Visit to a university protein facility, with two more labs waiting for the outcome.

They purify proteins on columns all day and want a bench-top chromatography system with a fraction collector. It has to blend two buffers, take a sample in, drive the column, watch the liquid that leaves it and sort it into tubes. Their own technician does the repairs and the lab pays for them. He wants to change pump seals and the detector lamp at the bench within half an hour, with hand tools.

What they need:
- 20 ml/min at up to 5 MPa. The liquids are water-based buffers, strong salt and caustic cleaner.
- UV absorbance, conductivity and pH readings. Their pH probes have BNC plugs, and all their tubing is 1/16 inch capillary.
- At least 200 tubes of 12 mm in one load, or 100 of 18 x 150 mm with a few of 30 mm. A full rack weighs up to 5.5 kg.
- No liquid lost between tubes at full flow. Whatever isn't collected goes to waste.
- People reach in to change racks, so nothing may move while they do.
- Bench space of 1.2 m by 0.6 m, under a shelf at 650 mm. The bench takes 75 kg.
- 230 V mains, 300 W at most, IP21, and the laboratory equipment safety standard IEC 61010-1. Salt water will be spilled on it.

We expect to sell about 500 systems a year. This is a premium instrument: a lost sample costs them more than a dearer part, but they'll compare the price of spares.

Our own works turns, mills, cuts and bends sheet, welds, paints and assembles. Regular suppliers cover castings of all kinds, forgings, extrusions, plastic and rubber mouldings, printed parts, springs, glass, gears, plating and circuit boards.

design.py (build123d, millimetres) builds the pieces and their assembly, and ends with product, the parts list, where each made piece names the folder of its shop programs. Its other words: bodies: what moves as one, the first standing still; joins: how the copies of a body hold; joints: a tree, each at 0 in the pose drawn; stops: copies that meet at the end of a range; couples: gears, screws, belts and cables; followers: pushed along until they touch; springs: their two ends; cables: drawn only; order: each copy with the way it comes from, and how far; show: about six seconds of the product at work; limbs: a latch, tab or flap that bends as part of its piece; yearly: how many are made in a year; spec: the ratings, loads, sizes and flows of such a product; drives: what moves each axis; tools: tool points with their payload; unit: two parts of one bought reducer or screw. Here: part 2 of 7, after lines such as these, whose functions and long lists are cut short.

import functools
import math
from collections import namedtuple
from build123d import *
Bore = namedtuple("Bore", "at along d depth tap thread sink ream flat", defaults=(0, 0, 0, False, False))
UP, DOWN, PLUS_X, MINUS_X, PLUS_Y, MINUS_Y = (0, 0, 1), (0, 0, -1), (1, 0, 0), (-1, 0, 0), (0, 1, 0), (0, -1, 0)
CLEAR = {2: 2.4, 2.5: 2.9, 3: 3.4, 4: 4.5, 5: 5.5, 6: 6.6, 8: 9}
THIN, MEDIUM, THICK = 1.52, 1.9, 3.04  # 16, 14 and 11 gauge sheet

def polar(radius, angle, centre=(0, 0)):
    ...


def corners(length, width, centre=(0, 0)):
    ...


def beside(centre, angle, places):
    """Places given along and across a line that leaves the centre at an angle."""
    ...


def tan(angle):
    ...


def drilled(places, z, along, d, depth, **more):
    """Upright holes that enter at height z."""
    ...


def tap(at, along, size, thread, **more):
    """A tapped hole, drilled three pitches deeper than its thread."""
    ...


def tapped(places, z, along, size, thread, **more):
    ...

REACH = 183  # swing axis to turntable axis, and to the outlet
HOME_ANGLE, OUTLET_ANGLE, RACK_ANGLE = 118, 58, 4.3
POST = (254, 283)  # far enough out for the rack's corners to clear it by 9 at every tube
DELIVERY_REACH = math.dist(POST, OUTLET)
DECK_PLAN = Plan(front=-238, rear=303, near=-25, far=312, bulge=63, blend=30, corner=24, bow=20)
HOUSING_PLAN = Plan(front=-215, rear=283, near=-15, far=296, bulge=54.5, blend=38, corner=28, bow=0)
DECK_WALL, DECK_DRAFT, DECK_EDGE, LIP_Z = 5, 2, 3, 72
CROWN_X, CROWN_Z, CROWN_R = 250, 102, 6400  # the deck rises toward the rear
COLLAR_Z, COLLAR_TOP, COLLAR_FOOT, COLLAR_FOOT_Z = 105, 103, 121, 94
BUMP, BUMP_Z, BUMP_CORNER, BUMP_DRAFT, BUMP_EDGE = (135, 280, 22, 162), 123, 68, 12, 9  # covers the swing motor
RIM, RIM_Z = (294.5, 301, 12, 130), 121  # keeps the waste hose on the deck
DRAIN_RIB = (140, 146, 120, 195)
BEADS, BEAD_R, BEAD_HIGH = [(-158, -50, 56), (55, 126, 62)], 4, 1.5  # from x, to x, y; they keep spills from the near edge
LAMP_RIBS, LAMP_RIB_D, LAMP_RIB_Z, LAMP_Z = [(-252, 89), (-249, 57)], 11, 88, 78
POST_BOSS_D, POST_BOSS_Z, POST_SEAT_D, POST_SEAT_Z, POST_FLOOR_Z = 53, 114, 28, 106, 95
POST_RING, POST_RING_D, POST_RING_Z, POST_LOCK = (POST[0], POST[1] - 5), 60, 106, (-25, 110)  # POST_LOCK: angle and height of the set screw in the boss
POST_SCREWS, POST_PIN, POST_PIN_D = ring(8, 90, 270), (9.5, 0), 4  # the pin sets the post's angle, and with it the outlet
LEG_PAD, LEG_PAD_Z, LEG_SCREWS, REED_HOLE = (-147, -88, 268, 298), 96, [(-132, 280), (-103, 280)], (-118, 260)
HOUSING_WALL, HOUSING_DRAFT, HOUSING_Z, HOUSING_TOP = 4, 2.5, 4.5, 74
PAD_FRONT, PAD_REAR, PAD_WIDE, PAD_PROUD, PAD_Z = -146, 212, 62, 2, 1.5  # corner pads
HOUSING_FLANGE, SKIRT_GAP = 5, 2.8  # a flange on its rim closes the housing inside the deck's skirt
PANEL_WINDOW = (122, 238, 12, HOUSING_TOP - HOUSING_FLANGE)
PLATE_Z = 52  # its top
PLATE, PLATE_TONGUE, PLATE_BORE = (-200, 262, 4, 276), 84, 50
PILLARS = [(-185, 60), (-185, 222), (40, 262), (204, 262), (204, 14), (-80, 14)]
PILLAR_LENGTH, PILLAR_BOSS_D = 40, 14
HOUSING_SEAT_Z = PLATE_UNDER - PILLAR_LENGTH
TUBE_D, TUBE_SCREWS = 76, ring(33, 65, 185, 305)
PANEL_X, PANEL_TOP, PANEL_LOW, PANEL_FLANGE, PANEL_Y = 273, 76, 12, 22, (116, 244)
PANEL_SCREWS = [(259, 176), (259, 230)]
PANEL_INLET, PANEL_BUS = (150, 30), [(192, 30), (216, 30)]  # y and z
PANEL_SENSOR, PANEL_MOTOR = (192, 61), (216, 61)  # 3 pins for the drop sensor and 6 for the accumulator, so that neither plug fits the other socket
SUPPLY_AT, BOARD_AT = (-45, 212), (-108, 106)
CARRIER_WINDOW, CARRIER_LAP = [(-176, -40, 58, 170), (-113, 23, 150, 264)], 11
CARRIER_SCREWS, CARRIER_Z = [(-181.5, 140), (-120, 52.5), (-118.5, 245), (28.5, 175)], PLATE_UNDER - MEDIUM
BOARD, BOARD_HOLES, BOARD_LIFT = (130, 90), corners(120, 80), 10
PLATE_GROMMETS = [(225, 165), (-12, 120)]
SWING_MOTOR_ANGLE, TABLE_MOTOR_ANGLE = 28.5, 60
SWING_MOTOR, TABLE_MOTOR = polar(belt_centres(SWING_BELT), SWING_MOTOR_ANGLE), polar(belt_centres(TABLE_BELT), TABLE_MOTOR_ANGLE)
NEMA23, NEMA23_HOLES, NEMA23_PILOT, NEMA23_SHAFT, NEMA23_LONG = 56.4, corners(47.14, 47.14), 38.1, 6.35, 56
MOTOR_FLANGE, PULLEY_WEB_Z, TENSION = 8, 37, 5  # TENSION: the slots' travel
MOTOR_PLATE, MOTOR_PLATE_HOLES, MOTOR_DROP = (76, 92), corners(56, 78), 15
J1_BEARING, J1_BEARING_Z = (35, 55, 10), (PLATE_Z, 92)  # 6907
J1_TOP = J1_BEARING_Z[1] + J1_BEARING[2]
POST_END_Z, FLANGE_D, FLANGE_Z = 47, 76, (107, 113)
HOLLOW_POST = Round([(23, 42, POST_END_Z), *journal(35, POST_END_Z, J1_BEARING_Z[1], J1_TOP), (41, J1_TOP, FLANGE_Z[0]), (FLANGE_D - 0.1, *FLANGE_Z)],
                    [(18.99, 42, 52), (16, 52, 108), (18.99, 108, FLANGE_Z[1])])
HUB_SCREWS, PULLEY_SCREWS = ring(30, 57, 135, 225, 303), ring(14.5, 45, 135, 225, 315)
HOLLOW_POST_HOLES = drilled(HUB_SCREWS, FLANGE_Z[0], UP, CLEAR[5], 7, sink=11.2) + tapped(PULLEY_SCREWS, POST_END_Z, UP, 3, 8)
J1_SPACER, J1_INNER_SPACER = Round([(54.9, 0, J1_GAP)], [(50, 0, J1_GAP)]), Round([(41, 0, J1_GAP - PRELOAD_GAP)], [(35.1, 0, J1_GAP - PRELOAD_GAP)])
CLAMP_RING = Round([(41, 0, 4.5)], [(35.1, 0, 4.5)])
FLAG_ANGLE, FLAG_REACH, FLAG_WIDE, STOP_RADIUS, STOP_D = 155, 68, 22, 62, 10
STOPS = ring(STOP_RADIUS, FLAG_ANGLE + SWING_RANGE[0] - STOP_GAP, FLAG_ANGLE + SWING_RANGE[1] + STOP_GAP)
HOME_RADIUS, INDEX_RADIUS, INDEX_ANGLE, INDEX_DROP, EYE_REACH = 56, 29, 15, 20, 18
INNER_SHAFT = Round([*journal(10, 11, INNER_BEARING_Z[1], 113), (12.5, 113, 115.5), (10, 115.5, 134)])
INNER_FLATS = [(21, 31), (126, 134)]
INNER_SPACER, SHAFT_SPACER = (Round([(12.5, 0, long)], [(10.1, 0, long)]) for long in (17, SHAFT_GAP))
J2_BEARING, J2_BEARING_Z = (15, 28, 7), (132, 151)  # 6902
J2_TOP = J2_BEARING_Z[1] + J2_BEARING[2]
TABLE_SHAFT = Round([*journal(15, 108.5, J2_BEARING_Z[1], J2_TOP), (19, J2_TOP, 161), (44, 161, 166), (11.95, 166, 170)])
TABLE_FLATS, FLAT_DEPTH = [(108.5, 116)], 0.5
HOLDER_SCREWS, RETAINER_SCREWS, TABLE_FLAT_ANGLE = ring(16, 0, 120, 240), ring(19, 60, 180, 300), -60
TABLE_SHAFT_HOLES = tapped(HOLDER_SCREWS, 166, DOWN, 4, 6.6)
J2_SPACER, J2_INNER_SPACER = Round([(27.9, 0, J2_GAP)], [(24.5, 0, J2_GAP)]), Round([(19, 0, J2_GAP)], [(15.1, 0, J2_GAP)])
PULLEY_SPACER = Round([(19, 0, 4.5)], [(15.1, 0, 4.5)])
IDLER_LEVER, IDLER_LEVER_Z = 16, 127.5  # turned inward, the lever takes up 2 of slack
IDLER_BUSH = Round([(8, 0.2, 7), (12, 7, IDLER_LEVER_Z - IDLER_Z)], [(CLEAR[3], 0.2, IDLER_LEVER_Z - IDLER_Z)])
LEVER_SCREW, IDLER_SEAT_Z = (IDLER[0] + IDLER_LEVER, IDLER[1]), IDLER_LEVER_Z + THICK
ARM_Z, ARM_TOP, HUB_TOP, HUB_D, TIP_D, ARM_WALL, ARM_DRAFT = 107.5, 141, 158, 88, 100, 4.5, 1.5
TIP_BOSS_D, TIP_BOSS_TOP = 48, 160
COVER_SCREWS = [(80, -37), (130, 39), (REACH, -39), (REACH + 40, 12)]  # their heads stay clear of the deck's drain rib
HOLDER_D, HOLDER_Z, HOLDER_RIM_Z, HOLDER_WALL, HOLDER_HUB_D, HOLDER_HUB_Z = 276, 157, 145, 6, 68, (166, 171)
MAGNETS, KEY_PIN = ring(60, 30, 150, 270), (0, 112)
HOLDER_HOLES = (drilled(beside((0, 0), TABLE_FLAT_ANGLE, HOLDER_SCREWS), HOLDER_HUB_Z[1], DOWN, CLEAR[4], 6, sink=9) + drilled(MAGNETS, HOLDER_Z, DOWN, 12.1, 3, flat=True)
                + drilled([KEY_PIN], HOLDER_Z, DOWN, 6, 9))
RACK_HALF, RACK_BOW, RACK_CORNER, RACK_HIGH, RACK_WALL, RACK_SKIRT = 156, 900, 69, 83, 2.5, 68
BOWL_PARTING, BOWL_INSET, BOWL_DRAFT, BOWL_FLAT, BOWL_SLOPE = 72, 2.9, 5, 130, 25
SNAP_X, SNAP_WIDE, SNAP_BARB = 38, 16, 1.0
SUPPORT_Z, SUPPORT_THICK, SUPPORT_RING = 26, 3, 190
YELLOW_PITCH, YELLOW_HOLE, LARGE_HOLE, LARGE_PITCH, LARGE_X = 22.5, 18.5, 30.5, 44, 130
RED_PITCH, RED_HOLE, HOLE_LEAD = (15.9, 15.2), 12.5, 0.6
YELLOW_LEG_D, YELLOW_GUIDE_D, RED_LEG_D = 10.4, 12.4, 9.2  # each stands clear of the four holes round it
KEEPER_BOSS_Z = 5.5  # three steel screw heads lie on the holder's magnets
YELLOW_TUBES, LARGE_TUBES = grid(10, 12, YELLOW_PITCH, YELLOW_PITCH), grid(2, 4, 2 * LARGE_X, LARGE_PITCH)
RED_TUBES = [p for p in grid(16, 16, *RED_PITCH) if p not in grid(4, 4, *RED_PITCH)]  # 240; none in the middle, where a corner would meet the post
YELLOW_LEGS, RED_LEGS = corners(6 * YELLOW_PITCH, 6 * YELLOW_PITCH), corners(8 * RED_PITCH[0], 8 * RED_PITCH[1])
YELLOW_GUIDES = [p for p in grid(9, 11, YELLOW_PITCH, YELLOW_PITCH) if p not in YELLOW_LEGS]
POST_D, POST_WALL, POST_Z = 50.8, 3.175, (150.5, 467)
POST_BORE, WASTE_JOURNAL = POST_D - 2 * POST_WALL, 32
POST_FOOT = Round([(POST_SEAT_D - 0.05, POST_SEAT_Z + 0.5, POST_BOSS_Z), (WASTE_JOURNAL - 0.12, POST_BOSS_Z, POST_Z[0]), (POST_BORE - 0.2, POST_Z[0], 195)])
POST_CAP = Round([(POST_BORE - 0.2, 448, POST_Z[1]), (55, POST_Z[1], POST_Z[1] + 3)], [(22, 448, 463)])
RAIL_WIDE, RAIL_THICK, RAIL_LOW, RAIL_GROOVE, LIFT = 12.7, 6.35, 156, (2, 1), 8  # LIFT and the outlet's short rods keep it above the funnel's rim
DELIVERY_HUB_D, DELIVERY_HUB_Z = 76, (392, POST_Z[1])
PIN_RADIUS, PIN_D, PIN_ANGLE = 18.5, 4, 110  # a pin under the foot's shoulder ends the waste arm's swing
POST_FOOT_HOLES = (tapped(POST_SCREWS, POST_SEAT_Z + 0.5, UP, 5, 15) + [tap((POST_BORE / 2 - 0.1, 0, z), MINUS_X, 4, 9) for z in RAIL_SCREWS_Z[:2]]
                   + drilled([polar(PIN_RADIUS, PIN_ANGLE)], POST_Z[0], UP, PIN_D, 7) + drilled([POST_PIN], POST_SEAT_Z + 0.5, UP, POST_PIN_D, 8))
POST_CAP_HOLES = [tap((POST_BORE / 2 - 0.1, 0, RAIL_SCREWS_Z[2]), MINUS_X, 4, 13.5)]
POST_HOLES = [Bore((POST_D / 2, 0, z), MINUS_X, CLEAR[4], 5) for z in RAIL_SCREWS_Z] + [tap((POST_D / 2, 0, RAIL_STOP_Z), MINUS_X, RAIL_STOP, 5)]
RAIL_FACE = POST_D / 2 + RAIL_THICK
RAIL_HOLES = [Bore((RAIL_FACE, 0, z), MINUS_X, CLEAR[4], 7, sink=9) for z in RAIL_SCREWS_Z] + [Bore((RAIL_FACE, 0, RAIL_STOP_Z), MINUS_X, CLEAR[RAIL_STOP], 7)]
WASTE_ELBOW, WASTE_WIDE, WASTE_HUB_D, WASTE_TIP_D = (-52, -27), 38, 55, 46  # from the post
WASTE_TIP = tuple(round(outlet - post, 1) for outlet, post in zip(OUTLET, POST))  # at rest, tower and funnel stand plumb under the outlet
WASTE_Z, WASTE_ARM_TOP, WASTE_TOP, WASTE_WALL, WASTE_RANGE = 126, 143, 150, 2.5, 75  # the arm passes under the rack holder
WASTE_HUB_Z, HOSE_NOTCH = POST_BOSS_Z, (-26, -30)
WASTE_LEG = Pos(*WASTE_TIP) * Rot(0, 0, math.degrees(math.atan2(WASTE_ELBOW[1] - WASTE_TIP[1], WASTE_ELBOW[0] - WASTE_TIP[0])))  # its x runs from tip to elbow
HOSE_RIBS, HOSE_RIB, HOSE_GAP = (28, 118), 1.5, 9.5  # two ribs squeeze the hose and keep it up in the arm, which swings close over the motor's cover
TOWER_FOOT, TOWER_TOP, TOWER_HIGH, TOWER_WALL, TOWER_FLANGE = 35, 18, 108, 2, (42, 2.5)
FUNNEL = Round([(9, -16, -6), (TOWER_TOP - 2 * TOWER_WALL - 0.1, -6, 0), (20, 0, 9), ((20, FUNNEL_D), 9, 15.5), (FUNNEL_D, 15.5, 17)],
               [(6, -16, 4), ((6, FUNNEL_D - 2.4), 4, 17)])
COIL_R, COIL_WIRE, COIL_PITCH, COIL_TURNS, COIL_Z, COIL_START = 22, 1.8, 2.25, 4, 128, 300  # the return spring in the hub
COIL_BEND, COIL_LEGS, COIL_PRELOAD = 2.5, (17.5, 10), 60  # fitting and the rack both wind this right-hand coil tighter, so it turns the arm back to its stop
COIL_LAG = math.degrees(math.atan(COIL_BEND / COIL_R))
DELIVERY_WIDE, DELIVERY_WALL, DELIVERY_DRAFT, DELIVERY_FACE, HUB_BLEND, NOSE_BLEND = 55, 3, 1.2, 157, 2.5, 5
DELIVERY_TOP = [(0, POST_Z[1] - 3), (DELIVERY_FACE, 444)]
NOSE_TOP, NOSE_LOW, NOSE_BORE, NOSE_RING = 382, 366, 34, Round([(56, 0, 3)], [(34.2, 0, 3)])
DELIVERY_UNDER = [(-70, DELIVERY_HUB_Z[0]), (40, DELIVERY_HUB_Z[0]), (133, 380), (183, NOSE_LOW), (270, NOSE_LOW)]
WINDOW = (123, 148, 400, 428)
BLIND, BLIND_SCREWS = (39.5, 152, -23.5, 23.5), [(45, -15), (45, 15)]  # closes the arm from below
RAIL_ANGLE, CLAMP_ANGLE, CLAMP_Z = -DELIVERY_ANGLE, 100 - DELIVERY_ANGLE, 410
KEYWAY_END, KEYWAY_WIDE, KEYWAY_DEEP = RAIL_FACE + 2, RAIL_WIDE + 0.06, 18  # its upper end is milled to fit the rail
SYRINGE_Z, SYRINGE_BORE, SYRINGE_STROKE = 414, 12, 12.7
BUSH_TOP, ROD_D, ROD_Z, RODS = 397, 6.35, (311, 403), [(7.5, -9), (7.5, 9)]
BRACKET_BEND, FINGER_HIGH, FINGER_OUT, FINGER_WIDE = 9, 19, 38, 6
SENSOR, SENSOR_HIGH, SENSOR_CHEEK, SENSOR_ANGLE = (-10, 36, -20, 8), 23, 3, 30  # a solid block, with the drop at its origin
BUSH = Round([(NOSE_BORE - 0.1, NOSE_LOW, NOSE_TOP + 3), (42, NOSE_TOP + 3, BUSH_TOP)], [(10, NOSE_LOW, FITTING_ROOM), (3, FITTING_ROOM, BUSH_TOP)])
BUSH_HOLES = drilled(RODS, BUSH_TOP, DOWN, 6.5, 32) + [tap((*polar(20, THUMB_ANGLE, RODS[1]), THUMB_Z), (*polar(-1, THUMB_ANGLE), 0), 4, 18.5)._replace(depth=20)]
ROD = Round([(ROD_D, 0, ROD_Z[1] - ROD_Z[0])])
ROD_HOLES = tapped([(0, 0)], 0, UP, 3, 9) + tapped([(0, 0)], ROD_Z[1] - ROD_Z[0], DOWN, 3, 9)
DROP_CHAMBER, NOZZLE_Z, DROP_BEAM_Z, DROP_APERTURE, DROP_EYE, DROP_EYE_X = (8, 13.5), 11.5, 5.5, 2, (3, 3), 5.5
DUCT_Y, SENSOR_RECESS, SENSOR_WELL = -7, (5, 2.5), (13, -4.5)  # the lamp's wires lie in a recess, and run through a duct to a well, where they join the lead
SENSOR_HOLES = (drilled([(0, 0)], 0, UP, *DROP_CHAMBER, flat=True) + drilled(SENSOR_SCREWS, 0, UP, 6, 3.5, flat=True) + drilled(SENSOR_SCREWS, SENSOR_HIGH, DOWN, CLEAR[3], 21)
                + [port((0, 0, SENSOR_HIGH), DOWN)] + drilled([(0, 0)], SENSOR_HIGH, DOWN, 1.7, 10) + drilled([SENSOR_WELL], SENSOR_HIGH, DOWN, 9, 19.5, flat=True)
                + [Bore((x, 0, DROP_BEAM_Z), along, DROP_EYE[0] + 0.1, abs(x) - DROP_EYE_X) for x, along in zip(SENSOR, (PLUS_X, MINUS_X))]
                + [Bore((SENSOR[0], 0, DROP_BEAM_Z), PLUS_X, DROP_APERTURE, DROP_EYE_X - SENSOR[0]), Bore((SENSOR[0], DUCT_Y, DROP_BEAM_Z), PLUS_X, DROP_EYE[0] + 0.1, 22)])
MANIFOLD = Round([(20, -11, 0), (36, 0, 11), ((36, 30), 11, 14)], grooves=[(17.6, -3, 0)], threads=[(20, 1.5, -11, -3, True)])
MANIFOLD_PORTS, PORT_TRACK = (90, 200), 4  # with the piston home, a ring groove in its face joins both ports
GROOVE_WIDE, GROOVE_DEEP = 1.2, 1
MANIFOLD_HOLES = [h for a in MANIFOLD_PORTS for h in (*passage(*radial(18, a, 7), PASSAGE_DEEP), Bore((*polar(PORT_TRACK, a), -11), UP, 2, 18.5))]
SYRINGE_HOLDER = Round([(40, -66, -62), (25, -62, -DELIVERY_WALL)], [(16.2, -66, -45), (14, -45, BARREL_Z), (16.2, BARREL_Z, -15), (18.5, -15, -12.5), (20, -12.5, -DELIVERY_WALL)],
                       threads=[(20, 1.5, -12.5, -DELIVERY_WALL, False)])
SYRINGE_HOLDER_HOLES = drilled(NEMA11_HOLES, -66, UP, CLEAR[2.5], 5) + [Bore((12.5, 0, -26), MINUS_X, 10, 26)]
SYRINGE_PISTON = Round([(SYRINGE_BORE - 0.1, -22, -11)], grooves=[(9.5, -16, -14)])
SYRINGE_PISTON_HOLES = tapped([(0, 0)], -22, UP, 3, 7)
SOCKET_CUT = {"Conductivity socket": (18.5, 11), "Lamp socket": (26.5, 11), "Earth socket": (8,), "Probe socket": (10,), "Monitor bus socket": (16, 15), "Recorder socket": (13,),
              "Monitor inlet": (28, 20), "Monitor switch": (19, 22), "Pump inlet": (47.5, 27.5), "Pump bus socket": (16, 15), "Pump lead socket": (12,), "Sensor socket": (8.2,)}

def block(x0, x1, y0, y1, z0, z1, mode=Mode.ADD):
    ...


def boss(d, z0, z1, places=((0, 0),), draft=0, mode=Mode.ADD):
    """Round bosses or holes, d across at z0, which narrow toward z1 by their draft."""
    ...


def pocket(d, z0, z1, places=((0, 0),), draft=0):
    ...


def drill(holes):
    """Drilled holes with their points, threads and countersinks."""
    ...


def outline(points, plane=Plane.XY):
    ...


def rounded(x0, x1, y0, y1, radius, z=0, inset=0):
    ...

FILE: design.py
def contour(steps, outward):
    """Radius and height along turned steps, with a lead-in chamfer on each standing edge."""
    ends = [d if isinstance(d, tuple) else (d, d) for d, _, _ in steps]
    points = []
    for k, ((d0, d1), (_, z0, z1)) in enumerate(zip(ends, steps)):
        before, after = ends[k - 1][1] if k else None, ends[k + 1][0] if k + 1 < len(steps) else None
        edge = 0.5 if min(d0, d1) > 14 and z1 - z0 > 3 else 0.3
        stands = [d0 == d1 and d0 > 3 and (other is None or (d0 - other) * outward > 2.5 * edge) for other in (before, after)]
        points += [(d0 / 2 - outward * edge, z0), (d0 / 2, z0 + edge)] if stands[0] else [(d0 / 2, z0)]
        points += [(d1 / 2, z1 - edge), (d1 / 2 - outward * edge, z1)] if stands[1] else [(d1 / 2, z1)]
    return [p for k, p in enumerate(points) if not k or p != points[k - 1]]


def lathe(shape):
    """Revolves a turned piece, and cuts its bore and grooves."""
    skin = contour(shape.outside, 1)
    revolve(outline([(0, skin[0][1]), *skin, (0, skin[-1][1])], Plane.XZ), Axis.Z)
    runs = [[]]
    for step in shape.inside:
        runs[-1].append(step) if step[0] else runs.append([])
    for run in filter(None, runs):
        bore = bore_contour(shape, run)
        revolve(outline([(0, bore[0][1]), *bore, (0, bore[-1][1])], Plane.XZ), Axis.Z, mode=Mode.SUBTRACT)
    for d, z0, z1 in shape.grooves:
        top = max(r for r, z in skin if z0 - 1 <= z <= z1 + 1) if any(z0 - 1 <= z <= z1 + 1 for _, z in skin) else max(skin)[0]
        revolve(outline([(d / 2, z0), (top + 1, z0), (top + 1, z1), (d / 2, z1)], Plane.XZ), Axis.Z, mode=Mode.SUBTRACT)


def bore_contour(shape, steps):
    """A blind bore has no chamfer at its floor."""
    points = contour(steps, -1)
    if steps[0][1] > shape.outside[0][1] and steps[0][0] > 3:
        points[:2] = [(steps[0][0] / 2, steps[0][1])]
    if steps[-1][2] < shape.outside[-1][2] and steps[-1][0] > 3:
        points[-2:] = [(steps[-1][0] / 2, steps[-1][2])]
    return points


def turned(shape, holes=(), flats=()):
    with BuildPart() as piece:
        lathe(shape)
        for z0, z1 in flats:
            block(shape.outside[0][0] / 2 - FLAT_DEPTH, 9, -9, 9, z0, z1, Mode.SUBTRACT)
        drill(holes)
    return piece.part


def plate(sketch, thick, holes=()):
    with BuildPart() as piece:
        extrude(sketch, thick)
        drill(holes)
    return piece.part


def circles(d, places):
    with Locations(*places):
        Circle(d / 2, mode=Mode.SUBTRACT)


def allowance(angle, radius, thick):
    """The length of sheet in a bend."""
    return math.radians(abs(angle)) * (radius + bend_factor(radius, thick) * thick)


def bend_factor(radius, thick):
    return 0.38 if radius <= thick else 0.43


def fold(flat, thick, radius, bends):
    """Extrudes a blank and folds it upward along lines across x, given as (x where the bend starts, angle)."""
    box, place = flat.bounding_box(), Location()
    start = box.min.X - 1
    for x, angle in [*bends, (box.max.X + 1, 0)]:
        strip = Face.make_rect(x - start, box.size.Y + 2, Plane(((start + x) / 2, box.center().Y, 0)))
        faces = [f for whole in flat.faces() for f in whole.intersect(strip).faces()]
        add([Solid.extrude(f, (0, 0, thick)).moved(place) for f in faces])
        if angle:
            axis = Axis((x, 0, thick + radius), MINUS_Y)
            for edge in [e for f in faces for e in f.edges() if abs(e.center().X - x) < 1e-6]:
                add(Solid.revolve(Face.extrude(edge, (0, 0, thick)), angle, axis).moved(place))
            start = x + allowance(angle, radius, thick)
            place = place * Pos(x, 0, thick + radius) * Rot(0, -angle, 0) * Pos(-start, 0, -thick - radius)


def top_edges(part, above):
    """The edges round the upper faces of a drafted body."""
    return [e for e in part.edges() if e.bounding_box().min.Z > above]


# ---- Collector: base
def base_outline(plan, inset, z):
    front, rear, near, far = plan.front + inset, plan.rear - inset, plan.near + inset, plan.far - inset
    with BuildSketch(Plane.XY.offset(z)) as shape:
        with BuildLine():
            Polyline((front, near), (rear, near), (rear, far), (front - plan.bow, far))
            if plan.bow:
                ThreePointArc((front - plan.bow, far), (front - plan.bow - 1, (near + far) / 2), (front, near))
            else:
                Line((front, far), (front, near))
        make_face()
        fillet(shape.vertices(), plan.corner - inset)
        Circle(plan.bulge - inset)
        fillet([v for v in shape.vertices() if abs(math.hypot(v.X, v.Y) - plan.bulge + inset) < 0.01 and abs(v.Y - near) < 0.01], plan.blend + inset)
    return shape.sketch


def deck_height(x):
    return CROWN_Z - CROWN_R + math.sqrt(CROWN_R ** 2 - (x - CROWN_X) ** 2)


@functools.cache
def deck_body(inset):
    """The deck's skin, or the room under it."""
    with BuildSketch(Plane.XZ) as side:
        with BuildLine():
            ThreePointArc(*[(x, deck_height(x) - inset) for x in (-300, 0, 340)])
            Polyline((340, deck_height(340) - inset), (340, 0), (-300, 0), (-300, deck_height(-300) - inset))
        make_face()
    with BuildSketch(Plane.XY.offset(CROWN_Z - 12)) as bump:
        with Locations((BUMP[0] + inset, BUMP[2] + inset)):
            Rectangle(BUMP[1] - BUMP[0] - 2 * inset, BUMP[3] - BUMP[2] - 2 * inset, align=Align.MIN)
        fillet(bump.vertices().sort_by_distance((BUMP[0], BUMP[3], 0))[0], BUMP_CORNER - inset)
        fillet([v for v in bump.vertices() if v.X > BUMP[1] - 10 or v.Y < BUMP[2] + 10], 22 - inset)
    with BuildPart() as cover:
        extrude(bump.sketch, BUMP_Z - inset - CROWN_Z + 12, taper=BUMP_DRAFT)
        fillet(cover.edges().group_by(Axis.Z)[-1], BUMP_EDGE - inset)
    with BuildPart() as body:
        extrude(base_outline(DECK_PLAN, inset, LIP_Z), 40, taper=DECK_DRAFT)
        extrude(side.sketch, 400, both=True, mode=Mode.INTERSECT)
        fillet(top_edges(body.part, LIP_Z + 1), DECK_EDGE)
        add(cover.part)
        fillet([e for e in body.edges(Select.NEW)], 7)
    return body.part


DECK_TOP_HOLES = (tapped(LEG_SCREWS, LEG_PAD_Z, DOWN, 6, 13) + drilled([polar(COIL_R, COIL_START - COIL_LAG, POST)], POST_BOSS_Z, DOWN, 2, 8)
                  + drilled([(POST[0] + x, POST[1] + y) for x, y in POST_SCREWS], POST_SEAT_Z, DOWN, CLEAR[5], 12) + drilled([REED_HOLE], LEG_PAD_Z, DOWN, 5, 12)
                  + drilled(beside(POST, 0, [POST_PIN]), POST_SEAT_Z, DOWN, POST_PIN_D, 12))
DECK_UNDER_HOLES = tapped(PILLARS, PLATE_Z, UP, 5, 10) + tapped(TUBE_SCREWS, PLATE_Z, UP, 4, 10) + tapped(PANEL_SCREWS, PANEL_TOP, UP, 4, 9)
DECK_SIDE_HOLES = ([Bore((x - LAMP_RIB_D / 2, y, LAMP_Z), PLUS_X, 5.1, 24) for x, y in LAMP_RIBS]
                   + [tap((*polar(POST_BOSS_D / 2 + 0.2, POST_LOCK[0], POST), POST_LOCK[1]), (*polar(-1, POST_LOCK[0]), 0), 4, 14.5)])


def bead(x0, x1, y):
    """A low rounded rib that follows the deck's crown."""
    start, end = (Vector(x, y, deck_height(x) + BEAD_HIGH - BEAD_R) for x in (x0, x1))
    with BuildPart() as rib:
        with Locations(Plane((start + end) / 2, z_dir=end - start)):
            Cylinder(BEAD_R, (end - start).length + 2 * BEAD_R)
        fillet(rib.edges().filter_by(GeomType.CIRCLE), BEAD_R - 0.2)
    return rib.part


def make_deck(stock=0):
    """With stock: the raw casting."""
    with BuildPart() as collar:
        revolve(outline([(0, COLLAR_FOOT_Z - 3), (COLLAR_FOOT / 2, COLLAR_FOOT_Z - 3), (COLLAR_FOOT / 2 - 0.2, COLLAR_FOOT_Z), (COLLAR_TOP / 2, COLLAR_Z), (0, COLLAR_Z)],
                        Plane.XZ), Axis.Z)
        fillet(collar.edges().group_by(Axis.Z)[-1], 4)
    with BuildPart() as post_ring:
        boss(POST_RING_D, CROWN_Z - 2, POST_RING_Z, [POST_RING], 10)
        fillet(post_ring.edges().group_by(Axis.Z)[-1], 1.5)
    with BuildPart() as deck:
        add([deck_body(0), collar.part, post_ring.part, *[bead(*place) for place in BEADS]])
        for x, y in LAMP_RIBS:
            extrude(rounded(x - LAMP_RIB_D / 2, x + 70, y - LAMP_RIB_D / 2, y + LAMP_RIB_D / 2, 4, LIP_Z), LAMP_RIB_Z - LIP_Z, taper=8)
        add(deck_body(DECK_WALL), mode=Mode.SUBTRACT)
        pocket(COLLAR_FOOT - 17, COLLAR_FOOT_Z - 6, COLLAR_Z - DECK_WALL, draft=18)
        extrude(rounded(*RIM, 3, CROWN_Z - 3), RIM_Z - CROWN_Z + 3, taper=3)
        extrude(rounded(*DRAIN_RIB, 2.5, deck_height(DRAIN_RIB[0]) - 2), 5, taper=12)
        extrude(rounded(*LEG_PAD, 6, LEG_PAD_Z - 8), 8 + stock, taper=3)
        boss(POST_BOSS_D + 1, CROWN_Z - 2, POST_BOSS_Z + stock, [POST], DECK_DRAFT)
        boss(POST_SEAT_D + 10, CROWN_Z - 2, POST_FLOOR_Z - stock, [POST], DECK_DRAFT)
        boss(TUBE_D + 3, COLLAR_Z - 3, PLATE_Z - stock, draft=1.5)
        for x, y in PILLARS:
            boss(PILLAR_BOSS_D + 3, deck_height(x) - 2, PLATE_Z - stock, [(x, y)], 1.5)
        boss(PILLAR_BOSS_D, CROWN_Z - 2, PANEL_TOP - stock, PANEL_SCREWS, DECK_DRAFT)
        if stock:
            boss(COLLAR_TOP - 4, COLLAR_Z - 1, COLLAR_Z + stock, draft=20)  # faced off, since the arm swings close over it
            pocket(J1_BEARING[1] - 2 * stock, PLATE_Z - stock, J1_BEARING_Z[1], draft=2.5)
        else:
            pocket(J1_BEARING[1], PLATE_Z, J1_TOP)
            pocket(J1_BEARING[1] + 1.6, PLATE_Z, PLATE_Z + 0.8, draft=45)
            pocket(PLATE_BORE, J1_TOP, COLLAR_Z)
            pocket(POST_SEAT_D, POST_SEAT_Z, POST_BOSS_Z, [POST])
            drill(DECK_TOP_HOLES + DECK_UNDER_HOLES + DECK_SIDE_HOLES)
    return deck.part


def housing_body(inset, low):
    with BuildPart() as body:
        extrude(base_outline(HOUSING_PLAN, inset, HOUSING_TOP), low - HOUSING_TOP, taper=HOUSING_DRAFT)
        fillet(body.edges().group_by(Axis.Z)[0], 3)
    return body.part


HOUSING_HOLES = drilled(PILLARS, HOUSING_SEAT_Z, DOWN, CLEAR[5], 5.5)


def panel_window():
    low, high, sill, top = PANEL_WINDOW
    with BuildPart() as opening:
        extrude(outline([(low, sill), (high, sill), (high + 3, top), (low - 3, top)], Plane.YZ.offset(HOUSING_PLAN.rear - 14)), 20, dir=PLUS_X)
    return opening.part


def make_lower_housing(stock=0):
    plan, high = HOUSING_PLAN, HOUSING_TOP - PAD_Z
    with BuildPart() as pads:
        for x0, x1 in ((plan.front - 9, PAD_FRONT), (PAD_REAR, plan.rear + 9)):
            for y0, y1 in ((plan.near - 9, plan.near + PAD_WIDE), (plan.far - PAD_WIDE, plan.far + 9)):
                extrude(rounded(x0, x1, y0, y1, 5, HOUSING_TOP), -high, taper=2)
        add(housing_body(-PAD_PROUD, PAD_Z), mode=Mode.INTERSECT)
    with BuildPart() as housing:
        add([housing_body(0, HOUSING_Z), pads.part])
        extrude(base_outline(DECK_PLAN, DECK_WALL + SKIRT_GAP, HOUSING_TOP), -HOUSING_FLANGE, taper=HOUSING_DRAFT)
        add(housing_body(HOUSING_WALL, HOUSING_Z + HOUSING_WALL), mode=Mode.SUBTRACT)
        boss(20, HOUSING_Z + 1, HOUSING_SEAT_Z + stock, PILLARS, 10)
        add(panel_window(), mode=Mode.SUBTRACT)
        if not stock:
            drill(HOUSING_HOLES)
    return housing.part


def motor_slots(centre, angle):
    with Locations(*beside(centre, angle, NEMA23_HOLES)):
        SlotCenterToCenter(TENSION, CLEAR[5], rotation=angle, mode=Mode.SUBTRACT)
    with Locations(centre):
        SlotCenterToCenter(TENSION, NEMA23_PILOT + 0.2, rotation=angle, mode=Mode.SUBTRACT)


SUPPLY_HOLES = corners(105, 77)
MOTOR_PILLARS = beside(TABLE_MOTOR, TABLE_MOTOR_ANGLE, MOTOR_PLATE_HOLES)
HOME_SCREW, INDEX_SCREW, EARTH_STUD = polar(HOME_RADIUS + EYE_REACH, FLAG_ANGLE), polar(INDEX_RADIUS + EYE_REACH, INDEX_ANGLE), (235, 200)
DRIVE_PLATE_HOLES = tapped([HOME_SCREW, INDEX_SCREW, *CARRIER_SCREWS], THICK, DOWN, 3, THICK + 1)


def carrier_outline(lap):
    with BuildSketch() as shape:
        for window in CARRIER_WINDOW:
            add(rounded(*window, 4, inset=-lap))
    return shape.sketch


def drive_plate_blank():
    with BuildSketch() as shape:
        add(rounded(*PLATE, 18))
        Circle(PLATE_TONGUE / 2)
        Circle(PLATE_BORE / 2, mode=Mode.SUBTRACT)
        circles(CLEAR[5], PILLARS + STOPS)
        circles(CLEAR[4], TUBE_SCREWS + MOTOR_PILLARS + [EARTH_STUD])
        add(carrier_outline(0), mode=Mode.SUBTRACT)
        circles(20, PLATE_GROMMETS)
        circles(6, [polar(HOME_RADIUS, FLAG_ANGLE)])
        motor_slots(SWING_MOTOR, SWING_MOTOR_ANGLE)
        with Locations(TABLE_MOTOR):
            RectangleRounded(NEMA23 + TENSION + 4, NEMA23 + 4, 4, rotation=TABLE_MOTOR_ANGLE, mode=Mode.SUBTRACT)
    return shape.sketch


def make_drive_plate():
    return plate(drive_plate_blank(), THICK, DRIVE_PLATE_HOLES)


def make_board_carrier():
    with BuildPart() as carrier:
        with BuildSketch():
            add(carrier_outline(CARRIER_LAP))
            Circle(FLAG_REACH + 5, mode=Mode.SUBTRACT)
            circles(16, PILLARS)
            circles(CLEAR[3], CARRIER_SCREWS + beside(SUPPLY_AT, 0, SUPPLY_HOLES))
            circles(4.2, beside(BOARD_AT, 0, BOARD_HOLES))
        extrude(amount=MEDIUM)
    return carrier.part


def make_motor_plate():
    with BuildPart() as piece:
        with BuildSketch():
            RectangleRounded(*MOTOR_PLATE, 6)
            circles(CLEAR[4], MOTOR_PLATE_HOLES)
            motor_slots((0, 0), 0)
        extrude(amount=THICK)
    return piece.part


PANEL_BEND = PANEL_TOP - PANEL_LOW - 2 * THIN


def connector_panel_blank():
    """x runs up the panel from its lower edge; the flange folds inward at the top."""
    flange = PANEL_BEND + allowance(90, THIN, THIN) - 2 * THIN  # where the panel's outside would lie on the flange
    with BuildSketch() as shape:
        add(rounded(0, flange + PANEL_FLANGE, *PANEL_Y, 2))
        for (y, z), (wide, high) in [(PANEL_INLET, SOCKET_CUT["Pump inlet"]), *[(p, SOCKET_CUT["Pump bus socket"]) for p in PANEL_BUS]]:
            with Locations((z - PANEL_LOW, y)):
                Rectangle(high, wide, mode=Mode.SUBTRACT)
        for name, (y, z) in (("Sensor socket", PANEL_SENSOR), ("Pump lead socket", PANEL_MOTOR)):
            circles(*SOCKET_CUT[name], [(z - PANEL_LOW, y)])
        circles(CLEAR[4], [(flange + PANEL_X - x, y) for x, y in PANEL_SCREWS])
    return shape.sketch


def make_connector_panel():
    with BuildPart() as panel:
        fold(connector_panel_blank(), THIN, THIN, [(PANEL_BEND, 90)])
    return panel.part


def make_drive_board():
    with BuildPart() as board:
        with BuildSketch():
            RectangleRounded(*BOARD, 2)
            circles(3.2, BOARD_HOLES)
        extrude(amount=1.6)
    return board.part


# ---- Collector: swing axis and arm
def make_hollow_post():
    return turned(HOLLOW_POST, HOLLOW_POST_HOLES)

def make_swing_spacer():
    return turned(J1_SPACER)


def make_swing_inner_spacer():
    return turned(J1_INNER_SPACER)


def make_clamp_ring():
    return turned(CLAMP_RING)


def make_home_flag():
    with BuildPart() as flag:
        with BuildSketch():
            Circle(22)
            with Locations(polar(FLAG_REACH / 2, FLAG_ANGLE - HOME_ANGLE)):
                RectangleRounded(FLAG_REACH, FLAG_WIDE, 1, rotation=FLAG_ANGLE - HOME_ANGLE)
            Circle(HOLLOW_POST.outside[0][0] / 2 + 0.15, mode=Mode.SUBTRACT)
            circles(3.2, PULLEY_SCREWS)
        extrude(amount=MEDIUM)
    return flag.part


def make_inner_shaft():
    return turned(INNER_SHAFT, flats=INNER_FLATS)


def make_inner_spacer():
    return turned(INNER_SPACER)


def make_shaft_spacer():
    return turned(SHAFT_SPACER)


def arm_outline(inset, z):
    hub, tip = HUB_D / 2 - 1.5 - inset, TIP_D / 2 - inset
    side = 90 + math.degrees(math.asin((tip - hub) / REACH))
    with BuildSketch(Plane.XY.offset(z)) as shape:
        with BuildLine():
            ThreePointArc(polar(hub, side), (-hub, 0), polar(hub, -side))
            Line(polar(hub, -side), polar(tip, -side, (REACH, 0)))
            ThreePointArc(polar(tip, -side, (REACH, 0)), (REACH + tip, 0), polar(tip, side, (REACH, 0)))
            Line(polar(tip, side, (REACH, 0)), polar(hub, side))
        make_face()
    return shape.sketch


def arm_body(inset, low):
    sunk = (ARM_Z - low) * tan(ARM_DRAFT)
    with BuildPart() as body:
        extrude(arm_outline(inset - sunk, low), ARM_TOP - inset - low, taper=ARM_DRAFT)
        fillet(body.edges().group_by(Axis.Z)[-1], 7 - inset / 1.5)
        boss(HUB_D + 2 * (sunk - inset), low, HUB_TOP - inset, draft=ARM_DRAFT)
        fillet(body.edges().group_by(Axis.Z)[-1], 3 if inset else 1)
    return body.part


ARM_HOLES = (tapped(HUB_SCREWS, FLANGE_Z[1], UP, 5, 12) + tapped(COVER_SCREWS, ARM_Z, UP, 3, 8) + tapped([LEVER_SCREW], IDLER_SEAT_Z, UP, 3, 6)
             + tapped(beside((REACH, 0), 0, RETAINER_SCREWS), J2_BEARING_Z[0], UP, 3, 8))


def make_swing_arm(stock=0):
    tip = [(REACH, 0)]
    with BuildPart() as inside:
        boss(15, HUB_TOP - 2, FLANGE_Z[1] - stock, HUB_SCREWS, ARM_DRAFT)
        boss(12, HUB_TOP - 2, ARM_Z - stock, [(x * 1.3, y * 1.3) for x, y in HUB_SCREWS], ARM_DRAFT)
        for x, y in COVER_SCREWS:
            with BuildSketch(Plane.XY.offset(ARM_TOP - 2)):
                with Locations(Pos(x, y) * Rot(0, 0, math.degrees(math.atan2(y, max(x - REACH, 0)))) * Pos(8, 0)):
                    SlotCenterToCenter(16, 14)
            extrude(amount=ARM_Z - stock - ARM_TOP + 2, taper=ARM_DRAFT)
        boss(12, ARM_TOP - 2, IDLER_SEAT_Z - stock, [LEVER_SCREW], ARM_DRAFT)
        boss(TIP_BOSS_D, ARM_TOP - 2, J2_BEARING_Z[0] - stock, tip, ARM_DRAFT)
        add(arm_body(ARM_WALL / 2, ARM_Z - stock), mode=Mode.INTERSECT)
    with BuildPart() as arm:
        add(arm_body(0, ARM_Z - stock))
        add(arm_body(ARM_WALL, ARM_Z - stock), mode=Mode.SUBTRACT)
        add(inside.part)
        boss(TIP_BOSS_D - 2, ARM_TOP - 1, TIP_BOSS_TOP, tip, ARM_DRAFT)
        extrude(rounded(-14, 36, -1.2, 1.2, 1, HUB_TOP - 0.4), 1, taper=25)  # index rib
        if not stock:
            pocket(FLANGE_D, ARM_Z, FLANGE_Z[1])
            pocket(J2_BEARING[1], J2_BEARING_Z[0], J2_TOP, tip)
            pocket(J2_BEARING[1] + 1, J2_BEARING_Z[0], J2_BEARING_Z[0] + 0.5, tip, 45)
            pocket(24, J2_TOP, TIP_BOSS_TOP, tip)
            drill(ARM_HOLES)
    return arm.part


def make_arm_cover():
    """It is forked round the flange, and slides out along the arm."""
    with BuildPart() as cover:
        with BuildSketch():
            add(arm_outline(0.3, 0))
            Circle(HUB_D / 2 - 0.3)
            SlotCenterPoint((-HUB_D / 2, 0), (0, 0), FLANGE_D + 1, mode=Mode.SUBTRACT)
            Rectangle(HUB_D, 2 * HUB_D, align=(Align.MAX, Align.CENTER), mode=Mode.SUBTRACT)
            circles(CLEAR[3], COVER_SCREWS)
        extrude(amount=THIN)
    return cover.part


def make_table_shaft():
    return turned(TABLE_SHAFT, TABLE_SHAFT_HOLES, TABLE_FLATS)


def make_table_spacer():
    return turned(J2_SPACER)


def make_table_inner_spacer():
    return turned(J2_INNER_SPACER)


def make_pulley_spacer():
    return turned(PULLEY_SPACER)


def make_bearing_retainer():
    with BuildPart() as retainer:
        with BuildSketch():
            Circle(TIP_BOSS_D / 2 - 0.5)
            Circle(12, mode=Mode.SUBTRACT)
            circles(CLEAR[3], RETAINER_SCREWS)
        extrude(amount=MEDIUM)
    return retainer.part


IDLER_LEVER_HOLES = tapped([(0, 0)], THICK, DOWN, 3, THICK + 1)


def idler_lever_blank():
    with BuildSketch() as shape:
        SlotCenterPoint((IDLER_LEVER / 2, 0), (0, 0), 12)
        circles(CLEAR[3], [(IDLER_LEVER, 0)])
    return shape.sketch


def make_idler_lever():
    return plate(idler_lever_blank(), THICK, IDLER_LEVER_HOLES)


def make_idler_bush():
    return turned(IDLER_BUSH)


def holder_section(stock):
    rim, hub, (seat, top), web = HOLDER_D / 2, HOLDER_HUB_D / 2, HOLDER_HUB_Z, HOLDER_Z - HOLDER_WALL
    low = HOLDER_RIM_Z - stock
    skin = [(rim, low), (rim - (HOLDER_Z + stock - low) * tan(1.5), HOLDER_Z + stock), (hub + stock * 1.4, HOLDER_Z + stock), (hub + stock, top + stock)]
    centre = [(0, top + stock), (0, seat - 1.5 - stock), (26.4, seat - 1.5 - stock)] if stock else [(6, top),
        (6, seat), (24, seat), (24, seat - 1.5), (26.4, seat - 1.5), (26.4, seat - 3.5)]
    return [*skin, *centre, (27.4, web + 2), (29.5, web), (rim - 8.5, web), (rim - 6.5, web - 2), (rim - 6, low)]


def make_rack_holder(stock=0):
    with BuildPart() as holder:
        revolve(outline(holder_section(stock), Plane.XZ), Axis.Z)
        if not stock:
            drill(HOLDER_HOLES)
    return holder.part


# ---- Racks
def rack_outline(inset, z):
    half, bow = RACK_HALF - inset, RACK_BOW - inset
    offset = bow - half
    corner = (math.sqrt(2 * bow ** 2 - offset ** 2) - offset) / 2
    with BuildSketch(Plane.XY.offset(z)) as shape:
        with BuildLine():
            for a in range(0, 360, 90):
                ThreePointArc(polar(corner * math.sqrt(2), a - 45), polar(half, a), polar(corner * math.sqrt(2), a + 45))
        make_face()
        fillet(shape.vertices(), RACK_CORNER - inset)
    return shape.sketch


def bowl_body(inset):
    flat, collar = BOWL_FLAT - inset * tan(BOWL_SLOPE / 2), RACK_HIGH - RACK_WALL - BOWL_PARTING
    with BuildPart() as body:
        extrude(rack_outline(BOWL_INSET + inset, BOWL_PARTING), -BOWL_PARTING - 1, taper=BOWL_DRAFT)
        revolve(outline([(0, inset), (flat, inset), (flat + 80, inset + 80 * tan(BOWL_SLOPE)), (flat + 80, RACK_HIGH), (0, RACK_HIGH)], Plane.XZ), Axis.Z, mode=Mode.INTERSECT)
        if inset:
            extrude(rack_outline(BOWL_INSET + inset - collar * tan(1), BOWL_PARTING + collar), -collar, taper=1)
        else:
            extrude(rack_outline(BOWL_INSET, BOWL_PARTING), collar, taper=2)
    return body.part


def bowl_sockets(grown, mode):
    """Recesses in the bowl's underside for the holder's hub and its key."""
    boss(HOLDER_HUB_D + 1.4 + 2 * grown, 0, HOLDER_HUB_Z[1] - HOLDER_Z + 0.5 + grown, draft=2, mode=mode)
    boss(6.6 + 2 * grown, 0, 7 + grown, [KEY_PIN], 1.5, mode)


def keeper_seats():
    with BuildPart() as seats:
        boss(11.2, 0, 3.1, MAGNETS, 45)
        boss(CLEAR[5], 0, KEEPER_BOSS_Z, MAGNETS, 1)
    return seats.part


SNAP_Y = RACK_HALF - RACK_BOW + math.sqrt(RACK_BOW ** 2 - SNAP_X ** 2)
SNAPS = [Rot(0, 0, a) * Pos(x, -SNAP_Y, BOWL_PARTING) * Rot(0, 0, math.degrees(x / RACK_BOW)) for a in (0, 180) for x in (-SNAP_X, SNAP_X)]


def make_rack_bowl():
    with BuildPart() as barb:
        extrude(outline([(BOWL_INSET + 1, 0), (BOWL_INSET - SNAP_BARB, 0), (BOWL_INSET - SNAP_BARB + 0.05, 0.5), (BOWL_INSET + 0.3, 2.4), (BOWL_INSET + 1, 2.4)], Plane.YZ),
                SNAP_WIDE / 2 - 1, both=True)
    with BuildPart() as bowl:
        add(bowl_body(0))
        add(bowl_body(RACK_WALL), mode=Mode.SUBTRACT)
        ring_r = SUPPORT_RING / 2
        revolve(outline([(ring_r - 1, 1), (ring_r + 1, 1), (ring_r + 0.6, SUPPORT_Z), (ring_r - 0.6, SUPPORT_Z)], Plane.XZ), Axis.Z)
        bowl_sockets(RACK_WALL, Mode.ADD)
        bowl_sockets(0, Mode.SUBTRACT)
        boss(13, 1, KEEPER_BOSS_Z, MAGNETS, 20)
        add(keeper_seats(), mode=Mode.SUBTRACT)
        with Locations(*SNAPS):
            add(barb.part)
    return bowl.part


def tube_holder_body(inset):
    with BuildPart() as body:
        extrude(rack_outline(inset, RACK_SKIRT), RACK_HIGH - RACK_SKIRT - inset, taper=1.5)
        if not inset:
            fillet(body.edges().group_by(Axis.Z)[-1], 3.5)
    return body.part


def snap_slots(side):
    """The two slots in one side of a holder's skirt that take the bowl's barbs."""
    with BuildPart() as slots:
        for x in (-SNAP_X, SNAP_X):
            block(x - SNAP_WIDE / 2, x + SNAP_WIDE / 2, *sorted(side * (SNAP_Y + y) for y in (-RACK_WALL - 1, 30)), BOWL_PARTING - 0.1, BOWL_PARTING + 2.6)
    return slots.part


def tube_holder(holes, legs, leg_d, guides=()):
    under = RACK_HIGH - RACK_WALL
    with BuildPart() as holder:
        add(tube_holder_body(0))
        add(tube_holder_body(RACK_WALL), mode=Mode.SUBTRACT)
        for places, d, low in ((legs, leg_d, SUPPORT_Z + SUPPORT_THICK), (guides, YELLOW_GUIDE_D, RACK_HIGH - 24)):
            if places:
                boss(d, under, low, places, 0.6)
                pocket(d - 2 * (under - low) * tan(0.6) - 2.2, low, under, places, 0.6)
        for d, places in holes:
            drill(drilled(places, RACK_HIGH, DOWN, d, RACK_WALL, sink=d + 2 * HOLE_LEAD, flat=True))
        add([snap_slots(side) for side in (-1, 1)], mode=Mode.SUBTRACT)
    return holder.part


def make_yellow_holder():
    return tube_holder([(YELLOW_HOLE, YELLOW_TUBES), (LARGE_HOLE, LARGE_TUBES)], YELLOW_LEGS, YELLOW_LEG_D, YELLOW_GUIDES)


def make_red_holder():
    return tube_holder([(RED_HOLE, RED_TUBES)], RED_LEGS, RED_LEG_D)


def tube_support(seats):
    """The tubes' round ends centre themselves in these holes."""
    with BuildPart() as support:
        with BuildSketch():
            add(rack_outline(BOWL_INSET + RACK_WALL + (BOWL_PARTING - SUPPORT_Z) * tan(BOWL_DRAFT) + 0.4, 0))
            for d, places in seats:
                circles(d, places)
        extrude(amount=SUPPORT_THICK)
    return support.part


def make_yellow_support():
    return tube_support([(10, YELLOW_TUBES), (16, LARGE_TUBES)])


def make_red_support():
    return tube_support([(6, RED_TUBES)])


# ---- Post and waste arm
def make_post_foot():
    return turned(POST_FOOT, POST_FOOT_HOLES)


def make_post():
    with BuildPart() as post:
        boss(POST_D, *POST_Z)
        pocket(POST_BORE, *POST_Z)
        drill(POST_HOLES)
    return post.part


def make_post_cap():
    return turned(POST_CAP, POST_CAP_HOLES)


def make_post_rail():
    with BuildPart() as rail:
        block(POST_D / 2, POST_D / 2 + RAIL_THICK, -RAIL_WIDE / 2, RAIL_WIDE / 2, RAIL_LOW, POST_Z[1])
        (wide, deep), middle = RAIL_GROOVE, RAIL_FACE - RAIL_THICK / 2
        block(middle - wide / 2, middle + wide / 2, -RAIL_WIDE / 2, deep - RAIL_WIDE / 2, RAIL_LOW, POST_Z[1], Mode.SUBTRACT)
        drill(RAIL_HOLES)
    return rail.part


def waste_body(inset):
    with BuildSketch(Plane.XY.offset(WASTE_HUB_Z)) as plan:
        for start, end in (((0, 0), WASTE_ELBOW), (WASTE_ELBOW, WASTE_TIP)):
            SlotCenterPoint(((start[0] + end[0]) / 2, (start[1] + end[1]) / 2), end, WASTE_WIDE - 2 * inset)
    with BuildPart() as body:
        extrude(plan.sketch, WASTE_ARM_TOP - WASTE_HUB_Z - inset, taper=1)
        fillet(body.edges().group_by(Axis.Z)[-1], 4 - inset)
        boss(WASTE_HUB_D - 2 * inset, WASTE_HUB_Z, WASTE_TOP - inset, draft=1)
        boss(WASTE_TIP_D - 2 * inset, WASTE_HUB_Z, WASTE_ARM_TOP - inset, [WASTE_TIP], 1)
    return body.part


def waste_underside():
    """What is left out below the arm, so that it swings over the deck."""
    with BuildPart() as room:
        block(-260, 80, -220, 80, WASTE_HUB_Z, WASTE_Z)
        pocket(WASTE_HUB_D - 0.5, WASTE_Z, WASTE_HUB_Z, draft=1)
    return room.part


def hose_notch():
    with BuildPart() as notch:
        extrude(outline([(-8, WASTE_Z - 1), (8, WASTE_Z - 1), (7, WASTE_Z + 11), (4, WASTE_Z + 15), (-4, WASTE_Z + 15), (-7, WASTE_Z + 11)],
                        Plane((*HOSE_NOTCH, 0), (*polar(1, 28), 0), (*polar(1, -62), 0))), 8, both=True)
    return notch.part


def stop_slot():
    with BuildPart() as slot:
        with BuildSketch(Plane.XY.offset(WASTE_TOP)):
            for radius in (PIN_RADIUS, PIN_RADIUS - 2):
                SlotArc(Edge.make_circle(radius, start_angle=PIN_ANGLE - WASTE_RANGE, end_angle=PIN_ANGLE), PIN_D + 0.2)
        extrude(amount=-WASTE_WALL - 0.4)
    return slot.part


def make_waste_arm(stock=0):
    """With stock: the moulding, before its journal is bored."""
    with BuildPart() as arm:
        add(waste_body(0))
        add([waste_body(WASTE_WALL), waste_underside(), hose_notch()], mode=Mode.SUBTRACT)
        boss(38.4, WASTE_TOP - 1, WASTE_HUB_Z, draft=0.6)
        pocket(WASTE_JOURNAL - 2 * stock, WASTE_HUB_Z, WASTE_TOP, draft=0.55 if stock else 0)
        add(stop_slot(), mode=Mode.SUBTRACT)
        pocket(2, WASTE_TOP - WASTE_WALL, WASTE_TOP, [polar(COIL_R, COIL_START + COIL_LAG)])
        boss(TOWER_FOOT - 2 * TOWER_WALL - 1.4, WASTE_ARM_TOP, WASTE_ARM_TOP + 2, [WASTE_TIP], 15)  # centres the tower
        pocket(24, WASTE_ARM_TOP - WASTE_WALL, WASTE_ARM_TOP + 2, [WASTE_TIP], 2)
        for y in (HOSE_GAP / 2, -HOSE_GAP / 2 - HOSE_RIB):
            extrude(WASTE_LEG * rounded(*HOSE_RIBS, y, y + HOSE_RIB, 0.6, WASTE_ARM_TOP - WASTE_WALL), WASTE_Z - WASTE_ARM_TOP + WASTE_WALL, taper=0.5)
    return arm.part


def tower_cone(inset, mode):
    slope = math.degrees(math.atan((TOWER_FOOT - TOWER_TOP) / 2 / TOWER_HIGH))
    boss(TOWER_FOOT - 2 * inset, 0, TOWER_HIGH, draft=slope, mode=mode)


def make_waste_tower():
    with BuildPart() as tower:
        boss(TOWER_FLANGE[0], 0, TOWER_FLANGE[1], draft=1)
        tower_cone(0, Mode.ADD)
        tower_cone(TOWER_WALL, Mode.SUBTRACT)
    return tower.part


def make_funnel():
    return turned(FUNNEL)


def make_return_spring():
    """Its coils are drawn as a plain ring; one leg stands in the deck, the other in the arm."""
    rise, r = COIL_PITCH * COIL_TURNS, COIL_WIRE / 2
    with BuildPart() as spring:
        revolve(rounded(COIL_R - r, COIL_R + r, -r, rise + r, r - 0.05).rotate(Axis.X, 90), Axis.Z)
        boss(COIL_WIRE - 0.04, 0, -COIL_BEND - COIL_LEGS[0], [(COIL_R, -COIL_BEND)])
        boss(COIL_WIRE - 0.04, rise, rise + COIL_BEND + COIL_LEGS[1], [(COIL_R, COIL_BEND)])
    return spring.part


# ---- Delivery arm, outlet and accumulator
def delivery_underside():
    with BuildPart() as room:
        extrude(outline([*DELIVERY_UNDER, (DELIVERY_UNDER[-1][0], NOSE_LOW - 40), (DELIVERY_UNDER[0][0], NOSE_LOW - 40)], Plane.XZ), 80, both=True)
    return room.part


@functools.cache
def delivery_body(inset):
    half, (x0, z0), (x1, z1) = DELIVERY_WIDE / 2 - inset, *DELIVERY_TOP
    face = DELIVERY_FACE - inset
    with BuildPart() as beam:
        extrude(outline([(0, -half), (face + (SYRINGE_Z - NOSE_LOW) * tan(DELIVERY_DRAFT), -half), (face + (SYRINGE_Z - NOSE_LOW) * tan(DELIVERY_DRAFT), half), (0, half)],
                        Plane.XY.offset(NOSE_LOW)), z0 - NOSE_LOW + 5, dir=UP, taper=DELIVERY_DRAFT)
        split(bisect_by=Plane((x0, 0, z0 - inset), z_dir=(z0 - z1, 0, x1 - x0)), keep=Keep.BOTTOM)
        fillet([e for e in beam.edges() if e.center().X > 10 and e.center().Z > NOSE_LOW + 1], 5 - inset)
    with BuildPart() as nose:
        with BuildSketch(Plane.XY.offset(NOSE_LOW)):
            with Locations(((DELIVERY_FACE - 40 + DELIVERY_REACH) / 2, 0)):
                SlotCenterToCenter(DELIVERY_REACH - DELIVERY_FACE + 40, 2 * half - 1)
        extrude(amount=NOSE_TOP - NOSE_LOW - inset, taper=DELIVERY_DRAFT)
    with BuildPart() as hub:
        boss(DELIVERY_HUB_D - 2 * inset + 2 * (DELIVERY_HUB_Z[0] - NOSE_LOW) * tan(DELIVERY_DRAFT), NOSE_LOW, DELIVERY_HUB_Z[1] - inset, draft=DELIVERY_DRAFT)
        fillet(hub.edges().group_by(Axis.Z)[-1], 1 if inset else 3)
    with BuildPart() as body:
        add(beam.part)
        for part, blend, low in ((hub.part, HUB_BLEND, NOSE_LOW + 1), (nose.part, NOSE_BLEND, NOSE_TOP - 1)):
            add(part)
            if not inset:
                fillet([e for e in body.edges(Select.NEW) if e.center().Z > low], blend)
    return body.part


def window(side):
    with BuildPart() as opening:
        extrude(rounded(*WINDOW, 2.5).rotate(Axis.X, 90).translate((0, side * (DELIVERY_WIDE / 2 - DELIVERY_WALL - 2), 0)), 40, dir=(0, side, 0), taper=-2)
    return opening.part


SYRINGE = Plane((DELIVERY_FACE, 0, SYRINGE_Z), PLUS_Y, (1, 0, tan(DELIVERY_DRAFT))).location
NUT_RIB, NUT_RADIUS = 6.3, 28.95  # two ribs in the hub hold the lift screw's nut
NOSE_SCREW_Z, NOSE_RIB, NOSE_NUT_RADIUS = 374, 4.5, 20.32  # two in the nose hold the nose screw's nut
DELIVERY_HOLES = [Bore(tuple(SYRINGE.position), tuple(-SYRINGE.z_axis.direction), 20.5, 4),
                  Bore((DELIVERY_REACH + DELIVERY_WIDE / 2, 0, NOSE_SCREW_Z), MINUS_X, CLEAR[4], 12.5, sink=10),
                  Bore((*polar(DELIVERY_HUB_D / 2, CLAMP_ANGLE), CLAMP_Z), (*polar(-1, CLAMP_ANGLE), 0), CLEAR[6], 15)]


def make_delivery_arm(holes=DELIVERY_HOLES):
    top, nose = DELIVERY_HUB_Z[1], [(DELIVERY_REACH, 0)]
    with BuildPart() as ribs:
        for angle, across, thick in ((CLAMP_ANGLE, -NUT_RIB, 2), (CLAMP_ANGLE, NUT_RIB, 2), (CLAMP_ANGLE + 180, 0, 2), (RAIL_ANGLE, 0, RAIL_WIDE + 6)):
            extrude(rounded(POST_D / 2 - 2, 42, across - thick / 2 - 0.7, across + thick / 2 + 0.7, 1.2, top).rotate(Axis.Z, angle), DELIVERY_HUB_Z[0] - top, taper=0.55)
        boss(6, top, DELIVERY_HUB_Z[0], BLIND_SCREWS, 0.55)
        for y in (-NOSE_RIB, NOSE_RIB):
            extrude(rounded(DELIVERY_REACH + NOSE_BORE / 2 + 1, DELIVERY_REACH + 30, y - 0.95, y + 0.95, 0.6, NOSE_TOP), NOSE_LOW - NOSE_TOP, taper=0.55)
        add(delivery_body(DELIVERY_WALL / 2), mode=Mode.INTERSECT)
    with BuildPart() as arm:
        add(delivery_body(0))
        add([delivery_body(DELIVERY_WALL), delivery_underside(), window(1), window(-1)], mode=Mode.SUBTRACT)
        add(ribs.part)
        boss(POST_D + 6.2, top - 1, DELIVERY_HUB_Z[0], draft=0.55)
        boss(NOSE_BORE + 6, NOSE_TOP - 1, NOSE_LOW, nose, 0.6)
        stock, draft = (0, 0) if holes else (0.6, 0.55)  # both seats are bored after moulding
        pocket(POST_D + 0.3 - stock, DELIVERY_HUB_Z[0], top, draft=draft)
        pocket(NOSE_BORE - stock, NOSE_LOW, NOSE_TOP, nose, draft)
        pocket(1.85, DELIVERY_HUB_Z[0], DELIVERY_HUB_Z[0] + 9, BLIND_SCREWS, 0.55)
        half = RAIL_WIDE / 2 + 0.55
        keyway = rounded(POST_D / 2 - 4, KEYWAY_END + 0.5, -half, half, 2.6, DELIVERY_HUB_Z[0])
        extrude(keyway.rotate(Axis.Z, RAIL_ANGLE), top - DELIVERY_HUB_Z[0], taper=0.55, mode=Mode.SUBTRACT)
        if holes:
            extrude(rounded(POST_D / 2 - 4, KEYWAY_END, -KEYWAY_WIDE / 2, KEYWAY_WIDE / 2, 2, top).rotate(Axis.Z, RAIL_ANGLE), -KEYWAY_DEEP, mode=Mode.SUBTRACT)
        drill(holes)
    return arm.part


def make_delivery_cover():
    with BuildPart() as cover:
        with BuildSketch():
            add(rounded(*BLIND, 4))
            circles(2.5, BLIND_SCREWS)
            circles(7, [(BLIND_SCREWS[0][0], 0)])
        extrude(amount=THIN)
    return cover.part


def make_nose_ring():
    return turned(NOSE_RING)


def make_outlet_bush():
    return turned(BUSH, BUSH_HOLES)


def make_outlet_rod():
    return turned(ROD, ROD_HOLES)


def make_rod_link():
    """It guides the capillary straight over the bush's hole, on which it lands."""
    with BuildPart() as link:
        with BuildSketch():
            offset(outline([(0, 0), *RODS]), 5)
            circles(CLEAR[3], RODS)
            circles(5, [(0, 0)])
        extrude(amount=THIN)
    return link.part


def sensor_bracket_blank():
    """A plate under the rods, with a cranked arm whose finger turns up as a height gauge."""
    tip = BRACKET_BEND + allowance(90, THIN, THIN) + FINGER_HIGH - 2 * THIN
    outer, inner = -FINGER_OUT - FINGER_WIDE / 2, -FINGER_OUT + FINGER_WIDE / 2
    with BuildSketch() as shape:
        add(outline([(-27, -16), (-10, -16), (-10, outer), (tip - 7, outer), (tip, -FINGER_OUT - 0.6), (tip, -FINGER_OUT + 0.6), (tip - 7, inner),
                     (-2, inner), (-2, -14), (7.2, -5), (7.2, 0.5), (0, 13.5), (-27, 13.5)]))
        fillet([v for v in shape.vertices() if v.X < 1], 1.5)
        circles(CLEAR[3], [(-x, y) for x, y in RODS])
        circles(9.6, [(0, 0)])
    return shape.sketch


def make_sensor_bracket():
    with BuildPart() as bracket:
        fold(sensor_bracket_blank(), THIN, THIN, [(BRACKET_BEND, 90)])
    return bracket.part


def make_sensor_housing():
    with BuildPart() as housing:
        block(*SENSOR, 0, SENSOR_HIGH + SENSOR_CHEEK)
        block(SENSOR[0] + SENSOR_CHEEK, SENSOR[1] - SENSOR_CHEEK, *SENSOR[2:], SENSOR_HIGH, SENSOR_HIGH + SENSOR_CHEEK, Mode.SUBTRACT)
        with BuildSketch(Plane.YZ.offset(SENSOR[0])):
            SlotCenterPoint((DUCT_Y / 2, DROP_BEAM_Z), (0, DROP_BEAM_Z), SENSOR_RECESS[0])
        extrude(amount=SENSOR_RECESS[1], mode=Mode.SUBTRACT)
        drill(SENSOR_HOLES)
    return housing.part


def make_manifold():
    return turned(MANIFOLD, MANIFOLD_HOLES)


def make_syringe_holder():
    return turned(SYRINGE_HOLDER, SYRINGE_HOLDER_HOLES)

def make_syringe_piston():
    face = SYRINGE_PISTON.outside[0][2]
    with BuildPart() as piston:
        lathe(SYRINGE_PISTON)
        drill(SYRINGE_PISTON_HOLES)
        with BuildSketch(Plane.XY.offset(face)):
            Circle(PORT_TRACK + GROOVE_WIDE / 2)
            Circle(PORT_TRACK - GROOVE_WIDE / 2, mode=Mode.SUBTRACT)
        extrude(amount=-GROOVE_DEEP, mode=Mode.SUBTRACT)
    return piston.part
